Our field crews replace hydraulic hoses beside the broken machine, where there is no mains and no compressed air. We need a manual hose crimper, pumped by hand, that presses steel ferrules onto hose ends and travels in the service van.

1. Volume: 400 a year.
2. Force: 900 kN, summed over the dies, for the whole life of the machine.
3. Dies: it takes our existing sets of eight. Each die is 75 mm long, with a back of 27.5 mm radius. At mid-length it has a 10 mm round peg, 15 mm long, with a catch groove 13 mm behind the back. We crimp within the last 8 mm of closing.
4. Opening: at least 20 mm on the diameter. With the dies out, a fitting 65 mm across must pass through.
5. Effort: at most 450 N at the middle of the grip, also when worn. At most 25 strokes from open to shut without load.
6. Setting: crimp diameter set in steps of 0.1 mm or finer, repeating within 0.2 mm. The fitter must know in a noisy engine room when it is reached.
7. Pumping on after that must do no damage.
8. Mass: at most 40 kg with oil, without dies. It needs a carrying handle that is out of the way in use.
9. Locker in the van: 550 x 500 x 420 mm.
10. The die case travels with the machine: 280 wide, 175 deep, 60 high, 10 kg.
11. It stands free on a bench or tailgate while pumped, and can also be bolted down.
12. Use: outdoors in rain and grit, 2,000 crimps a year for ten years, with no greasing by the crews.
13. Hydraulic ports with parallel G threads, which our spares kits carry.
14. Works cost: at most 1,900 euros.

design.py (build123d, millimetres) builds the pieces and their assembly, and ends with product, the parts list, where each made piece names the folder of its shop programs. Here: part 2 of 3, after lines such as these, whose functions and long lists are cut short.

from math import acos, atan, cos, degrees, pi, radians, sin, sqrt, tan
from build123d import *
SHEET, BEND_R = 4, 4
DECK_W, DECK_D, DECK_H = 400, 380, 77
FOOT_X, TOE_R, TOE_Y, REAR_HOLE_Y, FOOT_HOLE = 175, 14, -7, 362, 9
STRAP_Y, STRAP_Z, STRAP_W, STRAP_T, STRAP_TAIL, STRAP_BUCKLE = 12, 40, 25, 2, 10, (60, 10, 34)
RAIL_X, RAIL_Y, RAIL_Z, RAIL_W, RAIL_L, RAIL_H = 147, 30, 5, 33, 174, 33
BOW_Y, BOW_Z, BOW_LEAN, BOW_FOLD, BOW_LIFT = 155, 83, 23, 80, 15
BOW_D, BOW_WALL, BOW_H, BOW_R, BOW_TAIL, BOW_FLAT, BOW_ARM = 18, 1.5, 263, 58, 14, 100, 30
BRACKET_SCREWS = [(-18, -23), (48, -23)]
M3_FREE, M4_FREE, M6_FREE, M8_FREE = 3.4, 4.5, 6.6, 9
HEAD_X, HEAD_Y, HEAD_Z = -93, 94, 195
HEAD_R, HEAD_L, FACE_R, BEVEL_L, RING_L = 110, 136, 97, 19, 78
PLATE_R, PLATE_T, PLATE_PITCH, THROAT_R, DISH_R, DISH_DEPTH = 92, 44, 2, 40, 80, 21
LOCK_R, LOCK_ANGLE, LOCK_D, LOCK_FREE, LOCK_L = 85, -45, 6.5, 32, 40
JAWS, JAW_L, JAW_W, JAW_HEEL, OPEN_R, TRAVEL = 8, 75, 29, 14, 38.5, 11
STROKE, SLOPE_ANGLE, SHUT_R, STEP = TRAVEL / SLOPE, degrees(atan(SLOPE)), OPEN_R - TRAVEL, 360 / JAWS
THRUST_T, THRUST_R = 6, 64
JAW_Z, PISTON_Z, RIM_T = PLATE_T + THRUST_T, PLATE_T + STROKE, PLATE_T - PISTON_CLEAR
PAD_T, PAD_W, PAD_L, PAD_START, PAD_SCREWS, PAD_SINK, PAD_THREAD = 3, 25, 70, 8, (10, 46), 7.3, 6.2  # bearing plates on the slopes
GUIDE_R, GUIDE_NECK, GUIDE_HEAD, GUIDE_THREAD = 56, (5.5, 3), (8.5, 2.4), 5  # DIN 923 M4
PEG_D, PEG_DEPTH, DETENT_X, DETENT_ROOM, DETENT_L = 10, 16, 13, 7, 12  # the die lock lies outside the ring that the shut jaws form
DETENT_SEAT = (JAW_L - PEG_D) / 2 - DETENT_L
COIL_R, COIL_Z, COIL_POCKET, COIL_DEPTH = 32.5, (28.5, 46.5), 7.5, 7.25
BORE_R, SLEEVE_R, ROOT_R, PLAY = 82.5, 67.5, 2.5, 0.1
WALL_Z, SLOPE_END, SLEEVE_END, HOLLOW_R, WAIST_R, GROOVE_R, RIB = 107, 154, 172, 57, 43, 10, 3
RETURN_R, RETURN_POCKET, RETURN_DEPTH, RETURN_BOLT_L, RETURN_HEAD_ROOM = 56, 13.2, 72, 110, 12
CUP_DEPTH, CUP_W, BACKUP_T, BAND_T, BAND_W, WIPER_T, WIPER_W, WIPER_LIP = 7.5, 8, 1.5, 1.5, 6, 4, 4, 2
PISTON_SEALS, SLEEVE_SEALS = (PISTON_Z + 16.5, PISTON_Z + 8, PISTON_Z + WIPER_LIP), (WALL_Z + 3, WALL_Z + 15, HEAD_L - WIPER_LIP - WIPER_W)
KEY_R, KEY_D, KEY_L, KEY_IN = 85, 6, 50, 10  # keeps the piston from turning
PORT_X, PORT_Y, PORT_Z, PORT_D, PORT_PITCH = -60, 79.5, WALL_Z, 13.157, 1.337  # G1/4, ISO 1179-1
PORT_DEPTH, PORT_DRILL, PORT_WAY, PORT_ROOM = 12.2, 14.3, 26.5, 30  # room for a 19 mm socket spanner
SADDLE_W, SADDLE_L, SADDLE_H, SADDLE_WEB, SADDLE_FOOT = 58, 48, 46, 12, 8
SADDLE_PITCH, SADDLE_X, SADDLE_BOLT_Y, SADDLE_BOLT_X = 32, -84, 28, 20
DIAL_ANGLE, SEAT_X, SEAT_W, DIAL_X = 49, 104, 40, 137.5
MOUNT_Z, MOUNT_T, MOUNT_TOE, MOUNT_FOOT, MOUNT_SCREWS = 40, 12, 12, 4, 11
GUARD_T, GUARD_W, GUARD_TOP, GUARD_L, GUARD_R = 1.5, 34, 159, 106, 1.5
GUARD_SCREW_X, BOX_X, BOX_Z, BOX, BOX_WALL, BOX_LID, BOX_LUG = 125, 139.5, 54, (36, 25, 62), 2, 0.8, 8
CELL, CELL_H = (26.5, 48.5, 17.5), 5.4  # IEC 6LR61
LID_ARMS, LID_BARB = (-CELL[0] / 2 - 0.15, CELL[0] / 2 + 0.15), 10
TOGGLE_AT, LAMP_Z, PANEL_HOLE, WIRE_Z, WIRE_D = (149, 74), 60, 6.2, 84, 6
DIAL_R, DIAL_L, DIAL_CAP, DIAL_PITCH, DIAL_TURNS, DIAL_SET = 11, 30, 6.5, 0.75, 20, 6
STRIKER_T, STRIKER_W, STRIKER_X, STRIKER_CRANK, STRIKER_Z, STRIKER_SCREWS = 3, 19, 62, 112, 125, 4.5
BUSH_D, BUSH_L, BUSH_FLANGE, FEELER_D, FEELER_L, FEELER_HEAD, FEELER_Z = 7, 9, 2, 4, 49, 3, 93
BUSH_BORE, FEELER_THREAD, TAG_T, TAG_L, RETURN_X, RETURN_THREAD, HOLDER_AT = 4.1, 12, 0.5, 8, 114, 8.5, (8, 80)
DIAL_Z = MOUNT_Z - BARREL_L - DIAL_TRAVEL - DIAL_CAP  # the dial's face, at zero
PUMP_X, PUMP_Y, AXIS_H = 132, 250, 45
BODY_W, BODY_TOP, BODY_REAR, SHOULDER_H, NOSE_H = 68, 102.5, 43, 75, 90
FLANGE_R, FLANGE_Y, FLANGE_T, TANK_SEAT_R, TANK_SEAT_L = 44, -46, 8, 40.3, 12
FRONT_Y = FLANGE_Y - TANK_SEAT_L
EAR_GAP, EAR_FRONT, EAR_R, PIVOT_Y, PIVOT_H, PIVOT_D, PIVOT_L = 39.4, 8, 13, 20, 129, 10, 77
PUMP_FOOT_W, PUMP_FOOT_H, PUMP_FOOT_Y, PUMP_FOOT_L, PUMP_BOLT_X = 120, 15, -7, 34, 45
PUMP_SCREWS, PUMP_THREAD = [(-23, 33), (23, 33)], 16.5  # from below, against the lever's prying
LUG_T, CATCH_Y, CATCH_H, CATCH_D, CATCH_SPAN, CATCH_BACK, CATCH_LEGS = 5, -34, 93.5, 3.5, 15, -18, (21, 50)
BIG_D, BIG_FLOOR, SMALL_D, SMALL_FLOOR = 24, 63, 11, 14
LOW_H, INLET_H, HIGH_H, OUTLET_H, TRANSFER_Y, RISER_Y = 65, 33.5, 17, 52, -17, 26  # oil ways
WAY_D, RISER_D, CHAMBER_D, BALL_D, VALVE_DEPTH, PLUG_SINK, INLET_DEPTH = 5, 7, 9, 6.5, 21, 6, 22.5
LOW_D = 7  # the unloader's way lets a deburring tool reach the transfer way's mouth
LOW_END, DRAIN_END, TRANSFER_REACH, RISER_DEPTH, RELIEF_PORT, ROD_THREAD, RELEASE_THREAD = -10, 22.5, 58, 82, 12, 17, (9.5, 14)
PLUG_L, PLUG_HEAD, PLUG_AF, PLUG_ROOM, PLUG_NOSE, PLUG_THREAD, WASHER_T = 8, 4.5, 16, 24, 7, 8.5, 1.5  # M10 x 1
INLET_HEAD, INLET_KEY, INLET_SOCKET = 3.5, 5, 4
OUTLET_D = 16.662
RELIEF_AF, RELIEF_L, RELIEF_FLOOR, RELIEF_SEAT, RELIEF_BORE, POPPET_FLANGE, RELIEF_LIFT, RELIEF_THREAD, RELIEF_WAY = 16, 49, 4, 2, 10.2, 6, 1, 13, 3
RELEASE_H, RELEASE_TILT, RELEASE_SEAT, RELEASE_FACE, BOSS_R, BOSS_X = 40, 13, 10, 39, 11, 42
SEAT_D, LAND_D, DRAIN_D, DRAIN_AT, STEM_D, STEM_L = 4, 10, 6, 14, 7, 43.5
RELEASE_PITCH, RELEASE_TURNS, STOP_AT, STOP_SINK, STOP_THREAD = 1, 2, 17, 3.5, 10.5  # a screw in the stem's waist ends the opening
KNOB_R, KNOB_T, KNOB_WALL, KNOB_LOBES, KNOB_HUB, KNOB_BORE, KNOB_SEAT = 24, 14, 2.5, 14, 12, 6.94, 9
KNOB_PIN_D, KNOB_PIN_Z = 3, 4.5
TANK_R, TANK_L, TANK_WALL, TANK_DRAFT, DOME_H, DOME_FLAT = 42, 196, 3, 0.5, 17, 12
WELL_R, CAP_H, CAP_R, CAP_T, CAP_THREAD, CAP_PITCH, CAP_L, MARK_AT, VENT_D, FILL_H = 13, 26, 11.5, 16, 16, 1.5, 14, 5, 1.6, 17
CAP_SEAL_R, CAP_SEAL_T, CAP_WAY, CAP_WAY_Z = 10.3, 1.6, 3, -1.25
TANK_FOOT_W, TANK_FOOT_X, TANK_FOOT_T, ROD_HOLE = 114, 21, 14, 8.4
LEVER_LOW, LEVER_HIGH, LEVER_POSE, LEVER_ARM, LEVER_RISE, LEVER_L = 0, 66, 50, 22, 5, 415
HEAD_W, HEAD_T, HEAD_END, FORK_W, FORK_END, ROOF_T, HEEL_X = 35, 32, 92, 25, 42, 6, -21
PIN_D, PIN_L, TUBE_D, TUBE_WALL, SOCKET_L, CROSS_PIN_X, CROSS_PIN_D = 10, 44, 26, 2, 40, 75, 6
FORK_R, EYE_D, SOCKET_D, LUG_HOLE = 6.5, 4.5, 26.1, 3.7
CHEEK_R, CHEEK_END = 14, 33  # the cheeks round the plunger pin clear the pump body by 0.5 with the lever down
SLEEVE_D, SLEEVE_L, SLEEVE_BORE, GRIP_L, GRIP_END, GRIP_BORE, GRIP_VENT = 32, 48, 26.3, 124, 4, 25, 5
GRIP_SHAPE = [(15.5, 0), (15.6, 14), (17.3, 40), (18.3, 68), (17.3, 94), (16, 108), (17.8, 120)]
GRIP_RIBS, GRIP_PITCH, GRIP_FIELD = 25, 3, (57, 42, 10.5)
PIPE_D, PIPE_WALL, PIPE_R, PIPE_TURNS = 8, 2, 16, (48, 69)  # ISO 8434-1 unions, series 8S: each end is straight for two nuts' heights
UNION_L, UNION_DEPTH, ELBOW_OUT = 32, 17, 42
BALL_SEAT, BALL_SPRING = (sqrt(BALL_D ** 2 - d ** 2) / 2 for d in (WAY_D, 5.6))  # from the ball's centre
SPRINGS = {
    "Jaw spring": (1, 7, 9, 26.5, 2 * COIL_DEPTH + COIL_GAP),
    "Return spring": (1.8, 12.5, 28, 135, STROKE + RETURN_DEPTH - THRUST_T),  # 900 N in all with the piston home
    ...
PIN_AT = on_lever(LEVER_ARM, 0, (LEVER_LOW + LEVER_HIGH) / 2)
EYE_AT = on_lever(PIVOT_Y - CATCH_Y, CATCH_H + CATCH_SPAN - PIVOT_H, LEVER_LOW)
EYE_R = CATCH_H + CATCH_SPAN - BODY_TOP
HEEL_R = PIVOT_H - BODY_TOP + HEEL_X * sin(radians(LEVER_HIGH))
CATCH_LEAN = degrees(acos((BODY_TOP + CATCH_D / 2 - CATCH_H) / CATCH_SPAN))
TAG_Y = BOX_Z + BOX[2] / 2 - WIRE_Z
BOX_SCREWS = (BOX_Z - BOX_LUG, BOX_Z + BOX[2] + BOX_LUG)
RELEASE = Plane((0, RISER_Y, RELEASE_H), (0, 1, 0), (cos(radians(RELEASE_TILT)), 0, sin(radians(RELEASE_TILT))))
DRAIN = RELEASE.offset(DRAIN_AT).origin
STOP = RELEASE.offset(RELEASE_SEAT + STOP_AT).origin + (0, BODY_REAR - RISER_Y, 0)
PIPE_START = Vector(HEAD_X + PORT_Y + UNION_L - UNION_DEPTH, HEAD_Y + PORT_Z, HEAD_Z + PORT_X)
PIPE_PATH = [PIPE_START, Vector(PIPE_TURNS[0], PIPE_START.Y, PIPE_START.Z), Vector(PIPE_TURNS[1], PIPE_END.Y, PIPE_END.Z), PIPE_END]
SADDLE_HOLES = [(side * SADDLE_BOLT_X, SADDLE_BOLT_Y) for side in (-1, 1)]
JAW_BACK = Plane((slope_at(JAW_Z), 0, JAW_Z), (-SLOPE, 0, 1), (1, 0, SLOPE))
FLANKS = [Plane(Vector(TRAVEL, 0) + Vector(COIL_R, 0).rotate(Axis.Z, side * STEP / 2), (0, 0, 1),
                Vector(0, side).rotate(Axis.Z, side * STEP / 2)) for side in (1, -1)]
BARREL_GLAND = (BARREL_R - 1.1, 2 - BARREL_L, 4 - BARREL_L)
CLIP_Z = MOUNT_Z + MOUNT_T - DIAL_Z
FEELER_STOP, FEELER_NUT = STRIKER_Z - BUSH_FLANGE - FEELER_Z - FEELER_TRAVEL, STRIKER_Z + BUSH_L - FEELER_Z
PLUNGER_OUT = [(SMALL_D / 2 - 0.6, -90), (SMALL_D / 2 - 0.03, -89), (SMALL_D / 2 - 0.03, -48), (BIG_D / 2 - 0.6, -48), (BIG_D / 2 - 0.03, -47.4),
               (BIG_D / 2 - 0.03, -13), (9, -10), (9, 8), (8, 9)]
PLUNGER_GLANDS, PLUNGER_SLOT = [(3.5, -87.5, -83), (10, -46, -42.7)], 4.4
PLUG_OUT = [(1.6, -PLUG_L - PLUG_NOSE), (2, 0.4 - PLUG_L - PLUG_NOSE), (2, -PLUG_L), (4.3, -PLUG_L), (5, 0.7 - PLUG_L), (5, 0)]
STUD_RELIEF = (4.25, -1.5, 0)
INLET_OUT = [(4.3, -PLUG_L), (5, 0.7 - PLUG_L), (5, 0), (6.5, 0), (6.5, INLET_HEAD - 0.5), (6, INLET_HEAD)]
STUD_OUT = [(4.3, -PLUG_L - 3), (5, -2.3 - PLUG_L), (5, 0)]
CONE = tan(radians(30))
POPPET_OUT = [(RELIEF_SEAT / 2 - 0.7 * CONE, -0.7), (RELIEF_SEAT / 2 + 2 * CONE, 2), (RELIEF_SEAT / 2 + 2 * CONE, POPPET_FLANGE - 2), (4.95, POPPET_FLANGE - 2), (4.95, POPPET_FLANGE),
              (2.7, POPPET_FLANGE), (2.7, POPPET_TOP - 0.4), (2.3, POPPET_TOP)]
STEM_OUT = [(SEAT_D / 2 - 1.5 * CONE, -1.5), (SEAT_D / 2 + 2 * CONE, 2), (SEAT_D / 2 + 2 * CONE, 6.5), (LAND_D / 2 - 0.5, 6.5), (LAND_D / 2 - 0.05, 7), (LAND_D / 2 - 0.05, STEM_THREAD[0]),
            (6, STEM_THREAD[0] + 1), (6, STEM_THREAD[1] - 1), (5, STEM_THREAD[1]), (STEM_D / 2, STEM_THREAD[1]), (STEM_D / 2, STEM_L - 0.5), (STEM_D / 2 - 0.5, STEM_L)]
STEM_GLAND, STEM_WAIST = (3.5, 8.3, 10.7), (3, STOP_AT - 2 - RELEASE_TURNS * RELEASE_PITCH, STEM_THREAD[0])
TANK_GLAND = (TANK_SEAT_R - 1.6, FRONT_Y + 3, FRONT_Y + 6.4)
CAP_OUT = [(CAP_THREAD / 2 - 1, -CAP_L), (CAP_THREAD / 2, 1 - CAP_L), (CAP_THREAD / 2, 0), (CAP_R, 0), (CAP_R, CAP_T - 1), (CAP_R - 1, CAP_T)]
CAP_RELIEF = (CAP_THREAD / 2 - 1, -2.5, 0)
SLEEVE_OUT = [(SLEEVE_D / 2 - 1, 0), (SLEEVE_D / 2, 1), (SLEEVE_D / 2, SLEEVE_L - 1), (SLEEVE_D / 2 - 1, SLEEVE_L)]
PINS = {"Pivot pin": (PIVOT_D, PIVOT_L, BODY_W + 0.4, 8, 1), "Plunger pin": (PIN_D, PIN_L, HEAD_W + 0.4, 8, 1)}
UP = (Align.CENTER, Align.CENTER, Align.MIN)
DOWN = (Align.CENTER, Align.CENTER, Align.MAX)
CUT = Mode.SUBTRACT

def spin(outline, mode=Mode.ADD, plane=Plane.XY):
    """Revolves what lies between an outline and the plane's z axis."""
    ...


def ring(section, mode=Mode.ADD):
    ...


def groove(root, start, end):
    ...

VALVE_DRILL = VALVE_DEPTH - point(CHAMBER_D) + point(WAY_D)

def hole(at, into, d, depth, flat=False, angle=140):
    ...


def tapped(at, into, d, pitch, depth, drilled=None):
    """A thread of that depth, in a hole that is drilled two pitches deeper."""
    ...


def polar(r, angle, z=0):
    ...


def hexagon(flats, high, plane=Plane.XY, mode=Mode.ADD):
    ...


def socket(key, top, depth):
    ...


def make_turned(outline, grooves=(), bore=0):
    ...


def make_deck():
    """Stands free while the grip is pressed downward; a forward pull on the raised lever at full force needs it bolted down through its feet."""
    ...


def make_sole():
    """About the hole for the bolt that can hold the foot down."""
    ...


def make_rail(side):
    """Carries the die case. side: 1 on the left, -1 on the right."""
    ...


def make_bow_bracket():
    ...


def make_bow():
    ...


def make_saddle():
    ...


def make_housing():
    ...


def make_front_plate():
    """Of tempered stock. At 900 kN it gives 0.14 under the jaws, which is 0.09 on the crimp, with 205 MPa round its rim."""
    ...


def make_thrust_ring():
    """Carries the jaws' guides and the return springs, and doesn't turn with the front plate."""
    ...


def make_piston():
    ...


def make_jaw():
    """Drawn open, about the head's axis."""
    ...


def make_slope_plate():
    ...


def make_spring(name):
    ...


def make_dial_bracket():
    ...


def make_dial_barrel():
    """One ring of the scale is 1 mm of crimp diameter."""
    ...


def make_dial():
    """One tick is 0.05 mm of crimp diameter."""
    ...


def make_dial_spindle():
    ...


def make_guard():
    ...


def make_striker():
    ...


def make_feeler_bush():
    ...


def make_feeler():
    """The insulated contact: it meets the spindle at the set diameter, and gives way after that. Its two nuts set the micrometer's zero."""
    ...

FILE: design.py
# ---- Pump
def make_pump_body():
    """The valves' seats are reamed; each ball is struck once onto its seat, which coins it."""
    front, ahead = Vector(0, FRONT_Y, 0), (0, 1, 0)
    along = Plane((0, 0, AXIS_H), z_dir=ahead)
    block_y = FLANGE_Y + FLANGE_T
    with BuildPart() as p:
        with BuildSketch(Plane.YZ) as side:
            Polygon((block_y, 0), (BODY_REAR, 0), (BODY_REAR, BODY_TOP), (PIVOT_Y + EAR_R + 1, PIVOT_H + EAR_R), (EAR_FRONT, PIVOT_H + EAR_R), (EAR_FRONT, SHOULDER_H),
                    (block_y + 18, SHOULDER_H), (block_y, SHOULDER_H + 10), align=None)
            fillet(side.vertices().group_by(Axis.Y)[-1], 10)
            fillet(side.vertices().filter_by_position(Axis.Y, SHOULDER_H - 1, SHOULDER_H + 1), 8)
        extrude(amount=BODY_W / 2, both=True)
        with Locations((0, 0, BODY_TOP)):
            Box(EAR_GAP, 2 * BODY_REAR, PIVOT_H, align=UP, mode=CUT)
        with Locations((0, block_y, 0)):
            Box(EAR_GAP, BODY_REAR - block_y, NOSE_H, align=(Align.CENTER, Align.MIN, Align.MIN))
        with BuildSketch(Plane.XY.offset(NOSE_H)) as top:
            Circle(EAR_GAP / 2)
            Rectangle(EAR_GAP, BODY_REAR, align=(Align.CENTER, Align.MIN))
            Rectangle(LUG_T, -FLANGE_Y, align=(Align.CENTER, Align.MAX))
            fillet(top.vertices().group_by(Axis.Y)[1], 8.5)
        extrude(amount=BODY_TOP - NOSE_H)
        with BuildSketch(Plane.XZ.offset(-block_y)):
            with Locations((0, AXIS_H)):
                Circle(FLANGE_R)
                Rectangle(4 * LUG_T, NOSE_H - AXIS_H, align=(Align.CENTER, Align.MIN))
            make_hull()
        extrude(amount=FLANGE_T)
        spin([(TANK_SEAT_R - 1, FRONT_Y), (TANK_SEAT_R, FRONT_Y + 1), (TANK_SEAT_R, TANK_GLAND[1]), TANK_GLAND[:2], TANK_GLAND[::2], (TANK_SEAT_R, TANK_GLAND[2]),
              (TANK_SEAT_R, FLANGE_Y)], plane=along)
        with BuildSketch(Plane.YZ) as foot:
            with Locations((PUMP_FOOT_Y, PUMP_FOOT_H / 2)):
                Rectangle(PUMP_FOOT_L, PUMP_FOOT_H)
            fillet(foot.vertices().group_by(Axis.Y)[-1], 8)
        extrude(amount=PUMP_FOOT_W / 2, both=True)
        with BuildSketch(Plane.YZ):
            with Locations((RISER_Y, RELEASE.offset(RELEASE_FACE).origin.Z)):
                Circle(BOSS_R)
        extrude(amount=BOSS_X)
        for x in (-PUMP_BOLT_X, PUMP_BOLT_X):
            hole((x, PUMP_FOOT_Y, 0), (0, 0, 1), M6_FREE, PUMP_FOOT_H)
        for x, y in PUMP_SCREWS:
            tapped((x, y, 0), (0, 0, 1), 8, 1.25, PUMP_THREAD)
        hole((-BODY_W, PIVOT_Y, PIVOT_H), (1, 0, 0), PIVOT_D, 2 * BODY_W)
        hole((-LUG_T, CATCH_Y, CATCH_H), (1, 0, 0), LUG_HOLE, 2 * LUG_T)
        # The plunger's two bores, with lead-ins for its seals
        spin([(BIG_D / 2 + 1, BODY_TOP), (BIG_D / 2, BODY_TOP - 1), (BIG_D / 2, BIG_FLOOR), (SMALL_D / 2 + 1, BIG_FLOOR), (SMALL_D / 2, BIG_FLOOR - 1)], CUT)
        hole((0, 0, BIG_FLOOR), (0, 0, -1), SMALL_D, BIG_FLOOR - SMALL_FLOOR)
        # From the tank: unloader, tie rod, inlet valve, overload valve, drain
        for h, d, reach in ((LOW_H, LOW_D, LOW_END - FRONT_Y), (HIGH_H, WAY_D, -FRONT_Y)):
            tapped(front + (0, 0, h), ahead, 10, 1, RELIEF_PORT)
            hole(front + (0, 0, h), ahead, d, reach)
        tapped(front + (0, 0, AXIS_H), ahead, 8, 1.25, ROD_THREAD)
        hole(front + (0, 0, INLET_H), ahead, 10, PLUG_L + 2, flat=True)
        hole(front + (0, 0, INLET_H), ahead, CHAMBER_D, INLET_DEPTH, flat=True)
        hole(front + (0, 0, INLET_H), ahead, WAY_D, TRANSFER_Y - FRONT_Y)
        hole((DRAIN.X, FRONT_Y, DRAIN.Z), ahead, DRAIN_D, DRAIN_END - FRONT_Y)
        # Transfer valve from below, outlet valve from behind, and the riser to the outlet
        hole((0, TRANSFER_Y, 0), (0, 0, 1), PLUG_ROOM, PLUG_SINK, flat=True)
        for at, into, reach in (((0, TRANSFER_Y, PLUG_SINK), (0, 0, 1), TRANSFER_REACH), ((0, BODY_REAR, HIGH_H), (0, -1, 0), BODY_REAR)):
            tapped(at, into, 10, 1, PLUG_THREAD, VALVE_DRILL)
            hole(at, into, WAY_D, reach)
        tapped((0, RISER_Y, BODY_TOP), (0, 0, -1), 10, 1, PLUG_THREAD)
        hole((0, RISER_Y, BODY_TOP), (0, 0, -1), RISER_D, RISER_DEPTH)
        tapped((0, BODY_REAR, OUTLET_H), (0, -1, 0), OUTLET_D, PORT_PITCH, PORT_DEPTH)
        # Release valve
        face = RELEASE.offset(RELEASE_FACE).origin
        hole(face, RELEASE.z_dir, 25, 10, flat=True)
        hole(face, -RELEASE.z_dir, 12, RELEASE_THREAD[0], flat=True)
        spin([(5.5, 0), (5.5, -RELEASE_THREAD[1]), (LAND_D / 2, -RELEASE_THREAD[1] - 0.5 / CONE)], CUT, RELEASE.offset(RELEASE_FACE))  # leads the seal in
        hole(face, -RELEASE.z_dir, LAND_D, RELEASE_FACE - RELEASE_SEAT, flat=True)
        hole(face, -RELEASE.z_dir, SEAT_D, RELEASE_FACE)
        hole(STOP, (0, -1, 0), 7.5, STOP_SINK, flat=True)
        tapped(STOP - (0, STOP_SINK, 0), (0, -1, 0), 4, 0.7, STOP_THREAD)
    return p.part


def make_plunger():
    """About its pin, which runs in a level slot."""
    with BuildPart() as p:
        add(make_turned(PLUNGER_OUT, PLUNGER_GLANDS))
        with BuildSketch(Plane.YZ):
            SlotCenterToCenter(PLUNGER_SLOT, PIN_D)
        extrude(amount=BIG_D, both=True, mode=CUT)
    return p.part


def make_valve_plug():
    with BuildPart() as p:
        hexagon(PLUG_AF, PLUG_HEAD)
        add(make_turned(PLUG_OUT, [STUD_RELIEF]))
    return p.part


def make_inlet_seat():
    with BuildPart() as p:
        add(make_turned(INLET_OUT, [STUD_RELIEF], bore=WAY_D))
        socket(INLET_KEY, INLET_HEAD, INLET_SOCKET)
    return p.part

def make_relief_body():
    """A cartridge that is set and locked on a test block before it goes in."""
    with BuildPart() as p:
        hexagon(RELIEF_AF, RELIEF_L)
        add(make_turned(STUD_OUT, [STUD_RELIEF]))
        hole((0, 0, RELIEF_L), (0, 0, -1), RELIEF_BORE, RELIEF_L - RELIEF_FLOOR, flat=True)
        hole((0, 0, RELIEF_L), (0, 0, -1), 12, RELIEF_THREAD, flat=True)
        Hole(RELIEF_SEAT / 2)
        hole((0, 0, STUD_OUT[0][1]), (0, 0, 1), RELIEF_WAY, 1 - STUD_OUT[0][1])
        hole((0, -RELIEF_AF, RELIEF_FLOOR + 2), (0, 1, 0), 3, 2 * RELIEF_AF)
    return p.part


def make_poppet():
    return make_turned(POPPET_OUT)

def make_release_stem():
    with BuildPart() as p:
        add(make_turned(STEM_OUT, [STEM_GLAND, STEM_WAIST]))
        hole((STEM_D, 0, STEM_L - KNOB_SEAT + KNOB_PIN_Z), (-1, 0, 0), KNOB_PIN_D, 2 * STEM_D)
    return p.part


def knob_outline():
    with BuildSketch() as s:
        Circle(KNOB_R)
        with PolarLocations(KNOB_R + 3, KNOB_LOBES):
            Circle(5, mode=CUT)
    return s.sketch


def make_knob(reamed=True):
    """Open toward the pump."""
    lean = KNOB_T * tan(radians(1))
    with BuildPart() as p:
        with BuildSketch():
            add(knob_outline())
        with BuildSketch(Plane.XY.offset(KNOB_T)):
            add(scale(knob_outline(), 1 - lean / KNOB_R, mode=Mode.PRIVATE))
        loft(ruled=True)
        inside = KNOB_R - 2 - KNOB_WALL + 0.5
        spin([(inside, 0), (inside - lean, KNOB_T - KNOB_WALL)], CUT)
        spin([(KNOB_HUB / 2, 0), (KNOB_HUB / 2 + lean, KNOB_T - KNOB_WALL)])
        spin([(KNOB_BORE / 2 - 0.2, 0), (KNOB_BORE / 2 - 0.3, KNOB_SEAT), (0, KNOB_SEAT + 1)], CUT)
        if reamed:
            hole((0, 0, 0), (0, 0, 1), KNOB_BORE, KNOB_SEAT + 0.5)
            hole((KNOB_R, 0, KNOB_PIN_Z), (-1, 0, 0), KNOB_PIN_D, KNOB_R + KNOB_HUB)
    return p.part


TANK_MOUTH = TANK_R - TANK_WALL + TANK_L * tan(radians(TANK_DRAFT))
FOOT_REAR = Plane((0, -AXIS_H, TANK_FOOT_T - 0.6), z_dir=(0, tan(radians(1)), -1))


def tank_body(wall, length):
    """The tank less a wall: z runs back from the rim of the dome, y is up."""
    with BuildPart() as p:
        with BuildSketch(Plane.XZ):
            with BuildLine():
                rim = (TANK_R - wall, 0.55 * wall)
                ThreePointArc((DOME_FLAT, wall - DOME_H), (30 - 0.5 * wall, 0.87 * wall - 10.5), rim)
                Polyline(rim, (TANK_R - wall + length * tan(radians(TANK_DRAFT)), length), (0, length), (0, wall - DOME_H), (DOME_FLAT, wall - DOME_H))
            make_face()
        revolve(axis=Axis.Z)
        with BuildSketch(Plane.XY.offset(wall - 1)):
            with Locations((0, CAP_H / 2)):
                SlotCenterToCenter(CAP_H, 2 * (WELL_R + wall - 0.5), rotation=90)
        extrude(amount=-DOME_H - wall, taper=-1, mode=CUT)
    return p.part


def foot_outline(wall=0):
    """One foot of the tank, less a wall at its top."""
    with BuildSketch() as s:
        Polygon((TANK_FOOT_X, -AXIS_H), (TANK_FOOT_W / 2, -AXIS_H), (TANK_FOOT_W / 2, 10.5 - AXIS_H), (38, 14.5 - AXIS_H), (36, 27 - AXIS_H), (TANK_FOOT_X, 12 - AXIS_H), align=None)
        fillet(s.vertices().group_by(Axis.X)[-1], 2.5)
        fillet(s.vertices().sort_by_distance((38, 14.5 - AXIS_H))[0], 8)
    return Pos(0, -wall) * s.sketch


def foot_pockets():
    """The feet are cored out from below."""
    with BuildPart() as p:
        with BuildSketch(Plane.ZX.offset(-AXIS_H - 1)):
            with Locations((TANK_FOOT_T / 2, (TANK_FOOT_X + TANK_FOOT_W / 2) / 2)):
                RectangleRounded(TANK_FOOT_T - 2 * TANK_WALL, TANK_FOOT_W / 2 - TANK_FOOT_X - 2 * TANK_WALL, 1.5)
        extrude(amount=AXIS_H / 2, taper=1)
        extrude(foot_outline(TANK_WALL), TANK_FOOT_T, dir=(0, 0, 1), mode=Mode.INTERSECT)
        spin([(TANK_R + 0.5, 0), (TANK_R + 0.5, TANK_FOOT_T)], CUT)
        mirror(about=Plane.YZ)
    return p.part


def make_reservoir(drilled=True):
    with BuildPart() as p:
        extrude(Pos(0, 0, TANK_FOOT_T) * foot_outline(), TANK_FOOT_T - 0.5, dir=(0, 0, -1), taper=0.7)
        split(bisect_by=FOOT_REAR)
        mirror(about=Plane.YZ)
        add(tank_body(0, TANK_L))
        add(tank_body(-0.5, 1) & Pos(-22, FILL_H, -DOME_H / 2) * Box(16, 1.5, DOME_H, mode=Mode.PRIVATE))  # fill line
        add(foot_pockets(), mode=CUT)
        add(tank_body(TANK_WALL, TANK_L + 1), mode=CUT)
        spin([(CAP_THREAD / 2 + 3, 0), (CAP_THREAD / 2 + 2.8, CAP_L - 2)], plane=Plane((0, CAP_H, 0)))
        hole((0, CAP_H, -2), (0, 0, 1), CAP_THREAD if drilled else CAP_THREAD - CAP_PITCH, CAP_L + 1, flat=True)
        spin([(CAP_SEAL_R, -1), (CAP_SEAL_R - 0.05, CAP_SEAL_T - 1)], CUT, Plane((0, CAP_H, 0)))
        spin([(TANK_MOUTH - 0.2, TANK_L - 2), (TANK_MOUTH + 0.8, TANK_L)], CUT)
        if drilled:
            hole((0, 0, -2), (0, 0, 1), ROD_HOLE, 2 * TANK_WALL, flat=True)
    return p.part


def make_filler_cap():
    """Screwed home it seals the tank for carrying; backed off a turn it lets air in under its seal."""
    with BuildPart() as p:
        add(make_turned(CAP_OUT, [CAP_RELIEF]))
        hole((0, 0, -CAP_L), (0, 0, 1), CAP_WAY, CAP_L)
        hole((CAP_R, 0, CAP_WAY_Z), (-1, 0, 0), VENT_D, CAP_R)
        hole((MARK_AT, 0, CAP_T), (0, 0, -1), VENT_D, 1.5)
    return p.part


def lever_outline():
    """Side of the lever head, about the pivot. Its heel stops the upstroke."""
    with BuildSketch() as s:
        with Locations((HEEL_X, 0)):
            Circle(HEEL_R)
        with Locations((0, LEVER_RISE)):
            Circle(HEAD_T / 2)
        with Locations(PIN_AT):
            Circle(CHEEK_R)
        with Locations((CHEEK_END, LEVER_RISE)):
            Circle(HEAD_T / 2)
        make_hull()
        with Locations((HEAD_END, LEVER_RISE)):
            Rectangle(HEAD_END - CHEEK_END, HEAD_T, align=(Align.MAX, Align.CENTER))
        fillet(s.vertices().sort_by_distance((FORK_END, LEVER_RISE - HEAD_T / 2))[0], FORK_R)
    return s.sketch


def make_lever_head():
    with BuildPart() as p:
        with BuildSketch(Plane.XZ):
            add(lever_outline())
        extrude(amount=HEAD_W / 2, both=True)
        with BuildSketch(Plane.XZ) as eye:  # the eye takes the catch, and stops the downstroke
            with Locations(EYE_AT + Vector(0, EYE_R)):
                SlotCenterToCenter(2 * EYE_R, 2 * EYE_R, rotation=90)
            with Locations((EYE_AT.X, LEVER_RISE)):
                Rectangle(5 * EYE_R, HEAD_T)
            fillet(eye.vertices().sort_by_distance((EYE_AT.X, LEVER_RISE - HEAD_T / 2))[:2], 6.2)
        extrude(amount=LUG_T / 2, both=True)
        with BuildSketch(Plane.XY.offset(LEVER_RISE + HEAD_T / 2 - ROOF_T)):
            RectangleRounded(2 * FORK_END, FORK_W, FORK_R)
        extrude(amount=-2 * HEAD_T, mode=CUT)
        for at, d in ((Vector(), PIVOT_D), (PIN_AT, PIN_D), (EYE_AT, EYE_D)):
            hole((at.X, -HEAD_W, at.Y), (0, 1, 0), d, 2 * HEAD_W)
        hole((HEAD_END, 0, LEVER_RISE), (-1, 0, 0), SOCKET_D, SOCKET_L, flat=True)
        hole((CROSS_PIN_X, 0, -HEAD_T), (0, 0, 1), CROSS_PIN_D, 2 * HEAD_T)
    return p.part


TUBE_L, TUBE_PIN = LEVER_L - GRIP_END - HEAD_END + SOCKET_L, CROSS_PIN_X - HEAD_END + SOCKET_L


def make_lever_tube():
    with BuildPart() as p:
        add(make_ring(TUBE_D - 2 * TUBE_WALL, TUBE_D, TUBE_L))
        hole((-TUBE_D, 0, TUBE_PIN), (1, 0, 0), CROSS_PIN_D, 2 * TUBE_D)
    return p.part


def make_lever_sleeve():
    return make_turned(SLEEVE_OUT, bore=SLEEVE_BORE)


def grip_body(less=0.0):
    with BuildPart() as p:
        with BuildSketch(Plane.XZ):
            with BuildLine():
                side = [(r - less, z) for r, z in GRIP_SHAPE]
                Spline(*side)
                TangentArc(side[-1], (side[-1][0] - 2.5, GRIP_L), tangent=(0.25, 1))
                Polyline((side[-1][0] - 2.5, GRIP_L), (0, GRIP_L), (0, 0), side[0])
            make_face()
        revolve(axis=Axis.Z)
    return p.part


def grip_outside():
    middle, half_long, half_wide = GRIP_FIELD
    with BuildPart(mode=Mode.PRIVATE) as ribs:
        with BuildSketch(Plane.YZ):
            for k in range(GRIP_RIBS):
                z = (k - GRIP_RIBS // 2) * GRIP_PITCH
                with Locations((0, middle + z)):
                    Rectangle(2 * half_wide * sqrt(1 - (z / half_long) ** 2), GRIP_PITCH / 2)
        extrude(amount=TUBE_D, both=True)
        add(grip_body(1), mode=CUT)
    with BuildPart() as p:
        add(grip_body())
        add(ribs.part, mode=CUT)
        for z in (3, 6, 9):
            groove(GRIP_SHAPE[0][0] - 0.5, z, z + 1)
    return p.part


def make_grip():
    with BuildPart() as p:
        add(grip_outside())
        hole((0, 0, 0), (0, 0, 1), GRIP_BORE, GRIP_L - GRIP_END, flat=True)
        Hole(GRIP_VENT / 2)
    return p.part


def pin_outline(name):
    d, length, width, root, clip = PINS[name]
    r = d / 2 - 0.02
    return [(r - 0.6, -length / 2), (r, 0.6 - length / 2), (r, length / 2 - 0.6), (r - 0.6, length / 2)], [(root / 2, width / 2, width / 2 + clip + 0.05), (root / 2, -width / 2 - clip - 0.05, -width / 2)]


def make_pin(name):
    return make_turned(*pin_outline(name))


def make_catch():
    with BuildPart() as p:
        with BuildLine() as way:
            Line((CATCH_BACK + CATCH_LEGS[1], 0, 0), (CATCH_BACK, 0, 0))
            ThreePointArc((CATCH_BACK, 0, 0), (CATCH_BACK - CATCH_SPAN / 2, 0, CATCH_SPAN / 2), (CATCH_BACK, 0, CATCH_SPAN))
            Line((CATCH_BACK, 0, CATCH_SPAN), (CATCH_BACK + CATCH_LEGS[0], 0, CATCH_SPAN))
        with BuildSketch(Plane.YZ.offset(CATCH_BACK + CATCH_LEGS[1])):
            Circle(CATCH_D / 2)
        sweep(path=way.wire())
    return p.part


def make_pipe():
    with BuildPart() as p:
        with BuildLine() as way:
            FilletPolyline(*[at - PIPE_START for at in PIPE_PATH], radius=PIPE_R)
        with BuildSketch(Plane.YZ):
            Circle(PIPE_D / 2)
            Circle(PIPE_D / 2 - PIPE_WALL, mode=CUT)
        sweep(path=way.wire())
    return p.part


# ---- Bought parts
def make_ring(bore, outer, thick):
    return make_turned([(outer / 2, 0), (outer / 2, thick)], bore=bore)


def make_split_ring(bore, outer, thick):
    with BuildPart() as p:
        add(make_ring(bore, outer, thick))
        Box(outer, 0.3, thick, align=(Align.MIN, Align.CENTER, Align.MIN), mode=CUT)
    return p.part


def make_oring(bore, cord):
    with BuildPart() as p:
        Torus((bore + cord) / 2, cord / 2)
    return p.part


def make_ucup(bore, outer, high):
    """Open toward +z, with its lips as they stand free."""
    inner, wide = bore / 2, (outer - bore) / 2
    section = [(0, 0), (1, 0), (1, 0.5), (1.08, 0.85), (0.95, 1), (0.7, 1), (0.5, 0.5), (0.3, 1), (0.05, 1), (-0.08, 0.85), (0, 0.5)]
    with BuildPart() as p:
        ring([(inner + u * wide, v * high) for u, v in section])
    return p.part


def make_wiper(r, side):
    """Its lip points to +z. side: 1 round a rod, -1 in a bore."""
    tip = WIPER_W + WIPER_LIP
    with BuildPart() as p:
        ring([(r + side * u, z) for u, z in ((0.5, 0), (WIPER_T, 0), (WIPER_T, WIPER_W), (1.3, WIPER_W), (0.6, tip), (-0.3, tip), (0.5, 2))])
    return p.part


def make_guide_pin():
    (neck, long), (head, high) = GUIDE_NECK, GUIDE_HEAD
    with BuildPart() as p:
        spin([(1.7, -GUIDE_THREAD), (2, 0.3 - GUIDE_THREAD), (2, 0), (neck / 2, 0), (neck / 2, long), (head / 2, long), (head / 2, long + high)])
        with Locations((0, 0, long + high)):
            Box(head, 1, high / 2, align=DOWN, mode=CUT)
    return p.part


def make_strainer():
    """Its windows are closed by gauze."""
    with BuildPart() as p:
        spin([(WAY_D / 2 + 0.045, -9), (WAY_D / 2 + 0.045, 0), (4.5, 0), (4.5, 16)])
        spin([(1.9, -9), (1.9, 1), (3.7, 1), (3.7, 15)], CUT)
        with Locations((0, 0, 8)):
            Box(10, 4, 12, mode=CUT)
    return p.part


def make_ball():
    with BuildPart() as p:
        Sphere(BALL_D / 2)
    return p.part


def make_screw(kind, d, length):
    key = {3: 2.5, 4: 3, 5: 4, 6: 5, 8: 6, 12: 10}[d]
    cap, button = {3: 2.75, 4: 3.5, 6: 5, 8: 6.5}.get(d), 0.875 * d
    head = {"ISO4762": lambda: [(d / 2, 0), (cap, 0), (cap, 0.9 * d), (cap - 0.1 * d, d)],
            "ISO7380": lambda: [(d / 2, 0), (button, 0), (button, 0.08 * d), (0.75 * d, 0.27 * d), (0.4 * d, 0.55 * d)],
            "ISO10642": lambda: [(d / 2, -0.62 * d), (1.12 * d, 0)], "ISO4026": lambda: [(d / 2, 0)]}[kind]()
    with BuildPart() as p:
        spin([(d / 2 - 0.3, -length), (d / 2, 0.3 - length)] + head)
        socket(key if kind == "ISO4762" else 0.55 * d, head[-1][1], 0.35 * d)
    return p.part


def make_nut(d, flats, high, crown=(), bore=None):
    with BuildPart() as p:
        hexagon(flats, high)
        if crown:
            spin(crown)
        hole((0, 0, 0), (0, 0, 1), d, bore or 2 * high, flat=True)
    return p.part


def make_eclip(root, outer, thick):
    with BuildPart() as p:
        add(make_ring(root, outer, thick))
        Box(outer, 0.8 * root, thick, align=(Align.MIN, Align.CENTER, Align.MIN), mode=CUT)
    return p.part


def union_nut(plane):
    """The cutting-ring end of a union; the plane lies on the nut's outer face."""
    hexagon(19, -15.5, plane.offset(-1))
    spin([(8, -UNION_L + 7), (8, -1), (7, 0)], plane=plane)
    hole(plane.origin, -plane.z_dir, PIPE_D, UNION_DEPTH, flat=True)


def make_union():
    with BuildPart() as p:
        add(make_nut(4, 19, 7))
        spin([(PORT_D / 2, -10), (PORT_D / 2, 0)])
        union_nut(Plane.XY.offset(UNION_L))
        Hole(2)
    return p.part


def make_elbow():
    with BuildPart() as p:
        add(make_nut(6, 22, 7))
        spin([(OUTLET_D / 2, -10), (OUTLET_D / 2, ELBOW_OUT)])
        hexagon(19, 15.5, Plane.XY.offset(12))
        with Locations((0, 0, ELBOW_OUT)):
            Box(19, 19, 19)
        union_nut(Plane((UNION_L, 0, ELBOW_OUT), z_dir=(1, 0, 0)))
        hole((UNION_L, 0, ELBOW_OUT), (-1, 0, 0), 4, UNION_L)
        hole((0, 0, -10), (0, 0, 1), 6, ELBOW_OUT + 12)
    return p.part


def make_battery_box():
    """Stands on the guard, with two solder tags through it; the cell slides in from the front."""
    wide, high, long = BOX
    with BuildPart() as p:
        Box(wide, long, high, align=UP)
        with Locations((0, long / 2, 0)):
            Box(wide - 3, 2 * BOX_LID, CELL_H, align=UP)
        with Locations((0, BOX_WALL, CELL_H)):
            Box(CELL[0] + 0.3, long, CELL[2] + 0.3, align=UP, mode=CUT)
        with Locations(*[(x, long / 2 - LID_BARB, CELL_H) for x in LID_ARMS]):
            Cylinder(0.45, CELL[2] + 0.3, align=UP, mode=CUT)
        with Locations(*[(x, long / 2, 1) for x in (-10, 10)]):
            Box(6, 4, CELL_H - 2, align=UP, mode=CUT)
        Box(9, long + 2 * BOX_LUG + 8, BOX_WALL, align=UP)
        with Locations(*[(0, BOX_Z + long / 2 - z) for z in BOX_SCREWS]):
            Hole(M3_FREE / 2)
        with Locations(*[(x, TAG_Y) for x in (-1.5, 1.5)]):
            Box(0.5, 1.5, 3, align=DOWN)
    return p.part


def make_battery_lid():
    wide, high, long = BOX
    with BuildPart() as p:
        Box(CELL[0] + 0.3, long - BOX_WALL - CELL[1], CELL[2] + 0.3, align=(Align.CENTER, Align.MAX, Align.MIN))
        Box(CELL[0] - 2, long, high, align=UP, mode=CUT)
        with Locations(*[(x, -LID_BARB, 0) for x in LID_ARMS]):
            Cylinder(0.4, CELL[2] + 0.3, align=UP)
        Box(wide - 3, BOX_LID, high - 1 - CELL_H, align=(Align.CENTER, Align.MIN, Align.MIN))
    return p.part


def make_cell():
    with BuildPart() as p:
        Box(*CELL, align=(Align.CENTER, Align.MIN, Align.MIN))
    return p.part


def make_toggle():
    with BuildPart() as p:
        spin([(3, -GUARD_T), (3, 5), (1.3, 5), (1.6, 11)])
        with Locations((0, 0, -GUARD_T)):
            Box(13, 8, 9, align=DOWN)
        with Locations((-4.5, 0, -10), (4.5, 0, -10)):
            Box(1, 0.8, 4, align=DOWN)
    return p.part


def make_lamp():
    with BuildPart() as p:
        spin([(3, -7), (3, 0), (4, 0), (4, 0.8), (2.4, 0.8), (2.1, 2.2), (1, 3.2)])
        with Locations((-1.3, 0, -7), (1.3, 0, -7)):
            Box(0.5, 0.5, 4, align=DOWN)
    return p.part


def make_tag(d):
    with BuildPart() as p:
        Cylinder(d, TAG_T, align=UP)
        Box(TAG_L + 1, 3, TAG_T, align=(Align.MIN, Align.CENTER, Align.MIN))
        Hole(d / 2 + 0.1)
    return p.part


def make_cable_holder():
    with BuildPart() as p:
        Box(8, 8, 4, align=UP)
        hole((-4, 0, 2), (1, 0, 0), 1.3, 8)
    return p.part


def make_case_strap():
    """Keeps the die case on its rails; the buckle opens it in the middle."""
    inside = DECK_W / 2 - SHEET
    with BuildPart() as p:
        with Locations((0, STRAP_TAIL - STRAP_T / 2, 0)):
            Box(2 * inside, STRAP_T, STRAP_W)
            Box(*STRAP_BUCKLE)
        for side in (-1, 1):
            with Locations((side * (inside - STRAP_T / 2), 0, 0)):
                Box(STRAP_T, 2 * STRAP_TAIL, STRAP_W)
            hole((side * inside, 0, 0), (-side, 0, 0), M6_FREE, STRAP_T, flat=True)
    return p.part


def facing(at, z_dir, x_dir=None):
    return Plane(origin=at, x_dir=x_dir, z_dir=z_dir).location


if __name__ == "__main__":
    X, Y, Z = Vector(1, 0, 0), Vector(0, 1, 0), Vector(0, 0, 1)
    SIDES = (-1, 1)
    head = facing((HEAD_X, HEAD_Y, HEAD_Z), Y, Z)

    jaws = [head * Rot(0, 0, k * STEP) for k in range(JAWS)]
    pads = [jaw * JAW_BACK.location * Pos(PAD_START, 0, -PAD_T) for jaw in jaws]
    coils = [jaw * Pos(0, 0, JAW_Z + z) * FLANKS[0].offset(-COIL_DEPTH).location for jaw in jaws for z in COIL_Z]
    returns = [jaw * Pos(polar(RETURN_R, STEP / 2, JAW_Z)) for jaw in jaws]
    flip = Rot(180, 0, 0)
    signal = head * Rot(0, 0, DIAL_ANGLE)
    dial = signal * Pos(DIAL_X, 0, DIAL_Z + DIAL_SET * DIAL_PITCH)
    barrel, feeler = signal * Pos(DIAL_X, 0, MOUNT_Z), signal * Pos(DIAL_X, 0, FEELER_Z)

    box = signal * facing((BOX_X, GUARD_W / 2, BOX_Z + BOX[2] / 2), Y, X)
    toggle = signal * facing((TOGGLE_AT[0], -GUARD_W / 2, TOGGLE_AT[1]), -Y, Z)
    lamp = signal * facing((GUARD_TOP, 0, LAMP_Z), X, Z)
    feeler_tag, return_tag = feeler * Pos(0, 0, FEELER_NUT + 2), signal * Pos(RETURN_X, 0, MOUNT_Z + MOUNT_T)
    holder = signal * facing((GUARD_TOP - GUARD_T, *HOLDER_AT), -X, Z)
    saddle = Pos(HEAD_X, HEAD_Y + HEAD_L, DECK_H)
    bow = Location((0, BOW_Y, BOW_Z), (-BOW_LEAN, 0, 0))
    bow_bolts = [bow * facing((side * DECK_W / 2, 0, z), side * X) for side in SIDES for z in (0, BOW_ARM)]
    side_bolts = [facing((side * (DECK_W / 2 + SHEET), BOW_Y + y, BOW_Z + z), side * X) for side in SIDES for y, z in BRACKET_SCREWS]
    strap_bolts = [facing((side * DECK_W / 2, STRAP_Y, STRAP_Z), side * X) for side in SIDES]
    soles = [Pos(side * FOOT_X, y, 0) * Rot(0, 0, turn) for side in SIDES for y, turn in ((TOE_Y, 0), (REAR_HOLE_Y, 180))]
    pump = Pos(PUMP_X, PUMP_Y, DECK_H)
    pump_bolts = [pump * Pos(side * PUMP_BOLT_X, PUMP_FOOT_Y, 0) for side in SIDES]
    pump_screws = [pump * facing((x, y, -SHEET), -Z) for x, y in PUMP_SCREWS]
    lever = pump * facing((0, PIVOT_Y, PIVOT_H), Z, -Y) * Rot(0, -LEVER_POSE, 0)
    tube = lever * facing((HEAD_END, 0, LEVER_RISE), X, Z)
    pivot, pin = pump * facing((0, PIVOT_Y, PIVOT_H), X, Y), lever * facing((PIN_AT.X, 0, PIN_AT.Y), Y, X)
    plunger = Pos(PUMP_X, PUMP_Y, pin.position.Z)
    plugs = [pump * facing(at, out) for at, out in (((0, TRANSFER_Y, PLUG_SINK), -Z), ((0, BODY_REAR, HIGH_H), Y), ((0, RISER_Y, BODY_TOP), Z))]
    inlet = pump * facing((0, FRONT_Y, INLET_H), -Y)
    balls = [inlet * Pos(0, 0, -PLUG_L - BALL_SEAT) * flip] + [plug * Pos(0, 0, BALL_SEAT - VALVE_DEPTH) for plug in plugs[:2]]
    checks = [ball * Pos(0, 0, BALL_SPRING) for ball in balls]
    reliefs = [pump * facing((0, FRONT_Y - WASHER_T, h), -Y, X) for h in (LOW_H, HIGH_H)]
    poppets = [relief * Pos(0, 0, RELIEF_FLOOR) for relief in reliefs]
    stem = pump * RELEASE.offset(RELEASE_SEAT).location
    knob = stem * Pos(0, 0, STEM_L - KNOB_SEAT)
    tank = pump * facing((0, FLANGE_Y - TANK_L, AXIS_H), Y, -X)
    cap, dome_nut = tank * facing((0, CAP_H, -1), -Z, Y), tank * facing((0, 0, -1), -Z, X)
    catch = pump * Location((0, CATCH_Y, CATCH_H), (CATCH_LEAN, 0, 0))
    catch_axis = catch * facing((LUG_T / 2, 0, 0), X)
    elbow = pump * facing((0, BODY_REAR, OUTLET_H), Y, -X)

    jaw, pad, ball, plug, poppet, relief = make_jaw(), make_slope_plate(), make_ball(), make_valve_plug(), make_poppet(), make_relief_body()
    spring = {name: make_spring(name) for name in SPRINGS}
    SCREWS = {"Bow bolt": ("ISO7380", 6, 18), "Bracket screw": ("ISO7380", 6, 16), "Saddle screw": ("ISO4762", 8, 22), "Deck bolt": ("ISO4762", 8, 25), "Pump bolt": ("ISO4762", 6, 30),
              "Lock screw": ("ISO4026", 5, LOCK_L), "Pad screw": ("ISO10642", 3, 8), "Mount screw": ("ISO4762", 4, 10), "Guard screw": ("ISO4762", 3, 8), "Adjusting screw": ("ISO4026", 12, 16),
              "Spring bolt": ("ISO4762", 6, RETURN_BOLT_L), "Pump screw": ("ISO4762", 8, 20), "Stop screw": ("ISO4762", 4, 10)}
    screw = {name: make_screw(*size) for name, size in SCREWS.items()}
    nut6, nut8 = make_nut(6, 10, 5.2, [(4.7, 5), (4, 7)]), make_nut(8, 13, 6.8, [(6.1, 6), (5.2, 9.2)])
    detent = make_turned([(3.25, -3), (3.25, 0), (2.5, 0), (2.5, DETENT_L), (1.4, DETENT_L), (0.6, DETENT_L + 0.9)])
    guide_pin, bracket, sole = make_guide_pin(), make_bow_bracket(), make_sole()
    big_clip, clip = make_eclip(8, 16, 1), make_eclip(6, 12, 0.7)
    bonded, wave, washer, shim = make_ring(10.2, 16, WASHER_T), make_ring(6.4, 12, 0.5), make_ring(6.4, 12, 1.6), make_ring(10.5, 20, 2)
    large_washer, bore_d, sleeve_d = make_ring(8.4, 24, 2), 2 * BORE_R, 2 * (SLEEVE_R - PLAY)
    assembly = Compound(children=[
        Location() * make_deck(),  # Deck-1
        Pos(-RAIL_X, RAIL_Y, RAIL_Z) * make_rail(1),  # Left rail-1
        Pos(RAIL_X, RAIL_Y, RAIL_Z) * make_rail(-1),  # Right rail-1
        *[at * sole for at in soles],  # Sole
        Pos(0, STRAP_Y, STRAP_Z) * make_case_strap(),  # Case strap-1
        *[facing((x, BOW_Y, BOW_Z), X, Y) * bracket for x in (-DECK_W / 2 - SHEET, DECK_W / 2)],  # Bow bracket
        *[at * screw["Bracket screw"] for at in side_bolts + strap_bolts],  # Bracket screw
        bow * make_bow(),  # Bow-1
        *[at * flip * screw["Bow bolt"] for at in bow_bolts],  # Bow bolt
        *[at * Pos(0, 0, SHEET + 2 * BOW_WALL) * wave for at in bow_bolts],  # Wave washer
        *[at * Pos(0, 0, SHEET + 2 * BOW_WALL + 0.5) * washer for at in bow_bolts],  # Bow washer
        *[at * Pos(0, 0, SHEET + 2 * BOW_WALL + 2.1) * nut6 for at in bow_bolts],  # Lock nut
        *[at * facing((0, 0, -2 * SHEET), -Z) * nut6 for at in side_bolts],  # Lock nut
        *[at * facing((0, 0, -SHEET), -Z) * nut6 for at in pump_bolts],  # Lock nut
        *[at * facing((0, 0, -SHEET - STRAP_T), -Z) * nut6 for at in strap_bolts],  # Lock nut
        *[at * Pos(0, 0, PUMP_FOOT_H) * screw["Pump bolt"] for at in pump_bolts],  # Pump bolt
        *[at * large_washer for at in pump_screws + [tank * Pos(0, 0, TANK_WALL - 1)]],  # Large washer
        *[at * Pos(0, 0, 2) * screw["Pump screw"] for at in pump_screws],  # Pump screw
        saddle * make_saddle(),  # Saddle-1
        *[saddle * Pos(x, y, SADDLE_FOOT) * screw["Deck bolt"] for x, y in SADDLE_HOLES],  # Deck bolt
        *[saddle * facing((x, y, -SHEET), -Z) * nut8 for x, y in SADDLE_HOLES],  # Deck nut
        *[head * Pos(SADDLE_X, side * SADDLE_PITCH / 2, HEAD_L + SADDLE_WEB) * screw["Saddle screw"] for side in SIDES],  # Saddle screw
        head * make_housing(),  # Housing-1
        head * make_front_plate(),  # Front plate-1
        *[head * facing(polar(LOCK_R, half + LOCK_ANGLE, RIM_T - LOCK_L), -Z) * screw["Lock screw"] for half in (0, 180)],  # Lock screw
        head * Pos(0, 0, PLATE_T) * make_thrust_ring(),  # Thrust ring-1
        *[at * Pos(GUIDE_R, 0, JAW_Z) * guide_pin for at in jaws],  # Guide pin
        head * make_piston(),  # Piston-1
        head * Pos(0, 0, PISTON_SEALS[0] + BACKUP_T) * make_ucup(bore_d - 2 * CUP_DEPTH, bore_d, CUP_W),  # Piston seal-1
        head * Pos(0, 0, PISTON_SEALS[0]) * make_split_ring(bore_d - 2 * CUP_DEPTH, bore_d, BACKUP_T),  # Piston back-up ring-1
        head * Pos(0, 0, PISTON_SEALS[1] + 0.1) * make_split_ring(bore_d - 2 * BAND_T, bore_d - 0.06, BAND_W),  # Piston guide band-1
        head * Pos(0, 0, PISTON_SEALS[2] + WIPER_W) * flip * make_wiper(BORE_R, -1),  # Piston wiper-1
        head * Pos(0, 0, SLEEVE_SEALS[0] + CUP_W) * flip * make_ucup(sleeve_d, sleeve_d + 2 * CUP_DEPTH, CUP_W),  # Sleeve seal-1
        head * Pos(0, 0, SLEEVE_SEALS[0] + CUP_W) * make_split_ring(sleeve_d, sleeve_d + 2 * CUP_DEPTH, BACKUP_T),  # Sleeve back-up ring-1
        head * Pos(0, 0, SLEEVE_SEALS[1] + 0.1) * make_split_ring(sleeve_d + 0.06, sleeve_d + 2 * BAND_T, BAND_W),  # Sleeve guide band-1
        head * Pos(0, 0, SLEEVE_SEALS[2]) * make_wiper(sleeve_d / 2, 1),  # Sleeve wiper-1
        *[at * spring["Return spring"] for at in returns],  # Return spring
        *[at * Pos(0, 0, RETURN_BOLT_L - THRUST_T + 0.5) * screw["Spring bolt"] for at in returns],  # Spring bolt
        signal * Pos(KEY_R, 0, HEAD_L - KEY_IN) * make_turned([(KEY_D / 2, 0), (KEY_D / 2, KEY_L)]),  # Key pin-1
        *[at * jaw for at in jaws],  # Jaw
        *[at * pad for at in pads],  # Slope plate
        *[at * Pos(x, 0, PAD_T - PAD_SINK / 2 + 3.36) * screw["Pad screw"] for at in pads for x in PAD_SCREWS],  # Pad screw
        *[at * Pos(OPEN_R + DETENT_X, 0, JAW_Z + DETENT_SEAT) * detent for at in jaws],  # Die lock
        *[at * spring["Jaw spring"] for at in coils],  # Jaw spring
        signal * make_dial_bracket(),  # Dial bracket-1
        *[signal * facing((SEAT_X + MOUNT_FOOT, side * MOUNT_SCREWS, MOUNT_Z - MOUNT_TOE / 2), X) * screw["Mount screw"] for side in SIDES],  # Mount screw
        *[signal * Pos(STRIKER_X, side * STRIKER_SCREWS, SLEEVE_END + STRIKER_T) * screw["Mount screw"] for side in SIDES],  # Mount screw
        barrel * make_dial_barrel(),  # Dial barrel-1
        barrel * Pos(0, 0, BARREL_GLAND[1] + 1) * make_oring(13.5, 1.5),  # Dial friction ring-1
        dial * make_dial(),  # Dial-1
        dial * make_dial_spindle(),  # Dial spindle-1
        dial * Pos(0, 0, CLIP_Z) * clip,  # Clip-1
        signal * make_striker(),  # Striker-1
        signal * Pos(DIAL_X, 0, STRIKER_Z) * make_feeler_bush(),  # Feeler bush-1
        feeler * make_feeler(),  # Feeler-1
        feeler * Pos(0, 0, FEELER_HEAD) * spring["Feeler spring"],  # Feeler spring-1
        *[feeler * Pos(0, 0, FEELER_NUT + z) * make_nut(4, 7, 2) for z in (0, 2 + TAG_T)],  # Feeler nut
        feeler_tag * make_tag(4),  # Feeler tag-1
        return_tag * make_tag(3),  # Return tag-1
        signal * make_guard(),  # Guard-1
        *[signal * facing((GUARD_SCREW_X, side * GUARD_W / 2, BOX_SCREWS[0]), side * Y) * screw["Guard screw"] for side in SIDES],  # Guard screw
        *[signal * facing((BOX_X, GUARD_W / 2 + BOX_WALL, z), Y) * screw["Guard screw"] for z in BOX_SCREWS],  # Guard screw
        return_tag * Pos(0, 0, TAG_T) * screw["Guard screw"],  # Guard screw-5
        holder * make_cable_holder(),  # Cable holder-1
        signal * facing((BOX_X, GUARD_W / 2 - GUARD_T, BOX_SCREWS[1]), -Y) * make_nut(3, 5.5, 2.4, [(2.6, 2), (2.2, 4)]),  # Box nut-1
        box * make_battery_box(),  # Battery box-1
        box * Pos(0, BOX_WALL - BOX[2] / 2, CELL_H) * make_cell(),  # Cell-1
        box * Pos(0, BOX[2] / 2, CELL_H) * make_battery_lid(),  # Battery lid-1
        toggle * make_toggle(),  # Toggle switch-1
        *[at * make_nut(6, 10, 3) for at in (toggle, lamp * facing((0, 0, -GUARD_T), -Z))],  # Switch nut
        lamp * make_lamp(),  # Lamp-1
        pump * make_pump_body(),  # Pump body-1
        *[at * Pos(0, 0, WASHER_T) * plug for at in plugs],  # Valve plug
        *[at * bonded for at in plugs + [at * Pos(0, 0, -WASHER_T) for at in reliefs]],  # Sealing ring
        inlet * make_inlet_seat(),  # Inlet seat-1
        inlet * Pos(0, 0, INLET_HEAD) * make_strainer(),  # Strainer-1
        *[at * ball for at in balls],  # Check ball
        *[at * spring["Check spring"] for at in checks],  # Check spring
        *[at * relief for at in reliefs],  # Relief body
        *[at * poppet for at in poppets],  # Poppet
        poppets[0] * Pos(0, 0, POPPET_FLANGE) * spring["Unloader spring"],  # Unloader spring-1
        poppets[1] * Pos(0, 0, POPPET_FLANGE) * spring["Overload spring"],  # Overload spring-1
        *[at * Pos(0, 0, RELIEF_L + 6) * screw["Adjusting screw"] for at in reliefs],  # Adjusting screw
        *[at * Pos(0, 0, RELIEF_L) * make_nut(12, 18, 6) for at in reliefs],  # Adjusting nut
        stem * make_release_stem(),  # Release stem-1
        stem * Pos(0, 0, STEM_GLAND[1] + 1.2) * make_oring(7, 1.8),  # Stem seal-1
        knob * make_knob(),  # Knob-1
        knob * facing((-KNOB_HUB / 2, 0, KNOB_PIN_Z), X) * make_ring(1.8, KNOB_PIN_D + 0.04, KNOB_HUB),  # Knob pin-1
        pump * facing(STOP - (0, STOP_SINK, 0), Y) * screw["Stop screw"],  # Stop screw-1
        plunger * make_plunger(),  # Plunger-1
        plunger * Pos(0, 0, PLUNGER_GLANDS[1][1] + 1.65) * make_oring(20, 2.5),  # Large plunger seal-1
        plunger * Pos(0, 0, PLUNGER_GLANDS[0][2] - 1) * flip * make_ucup(7, SMALL_D, 3.5),  # Small plunger seal-1
        plunger * Pos(0, 0, PLUNGER_GLANDS[0][2] - 1) * make_split_ring(7, SMALL_D - 0.04, 1),  # Plunger back-up ring-1
        tank * make_reservoir(),  # Reservoir-1
        pump * facing((0, TANK_GLAND[1] + 1.7, AXIS_H), Y) * make_oring(77, 2.5),  # Tank seal-1

        dome_nut * Pos(0, 0, 10) * make_turned([(4, -210), (4, 0)]),  # Tie rod-1
        tank * Pos(0, 0, TANK_WALL + 1) * nut8,  # Tie rod nut-1
        dome_nut * make_ring(8, 20, 2),  # Tie rod seal-1
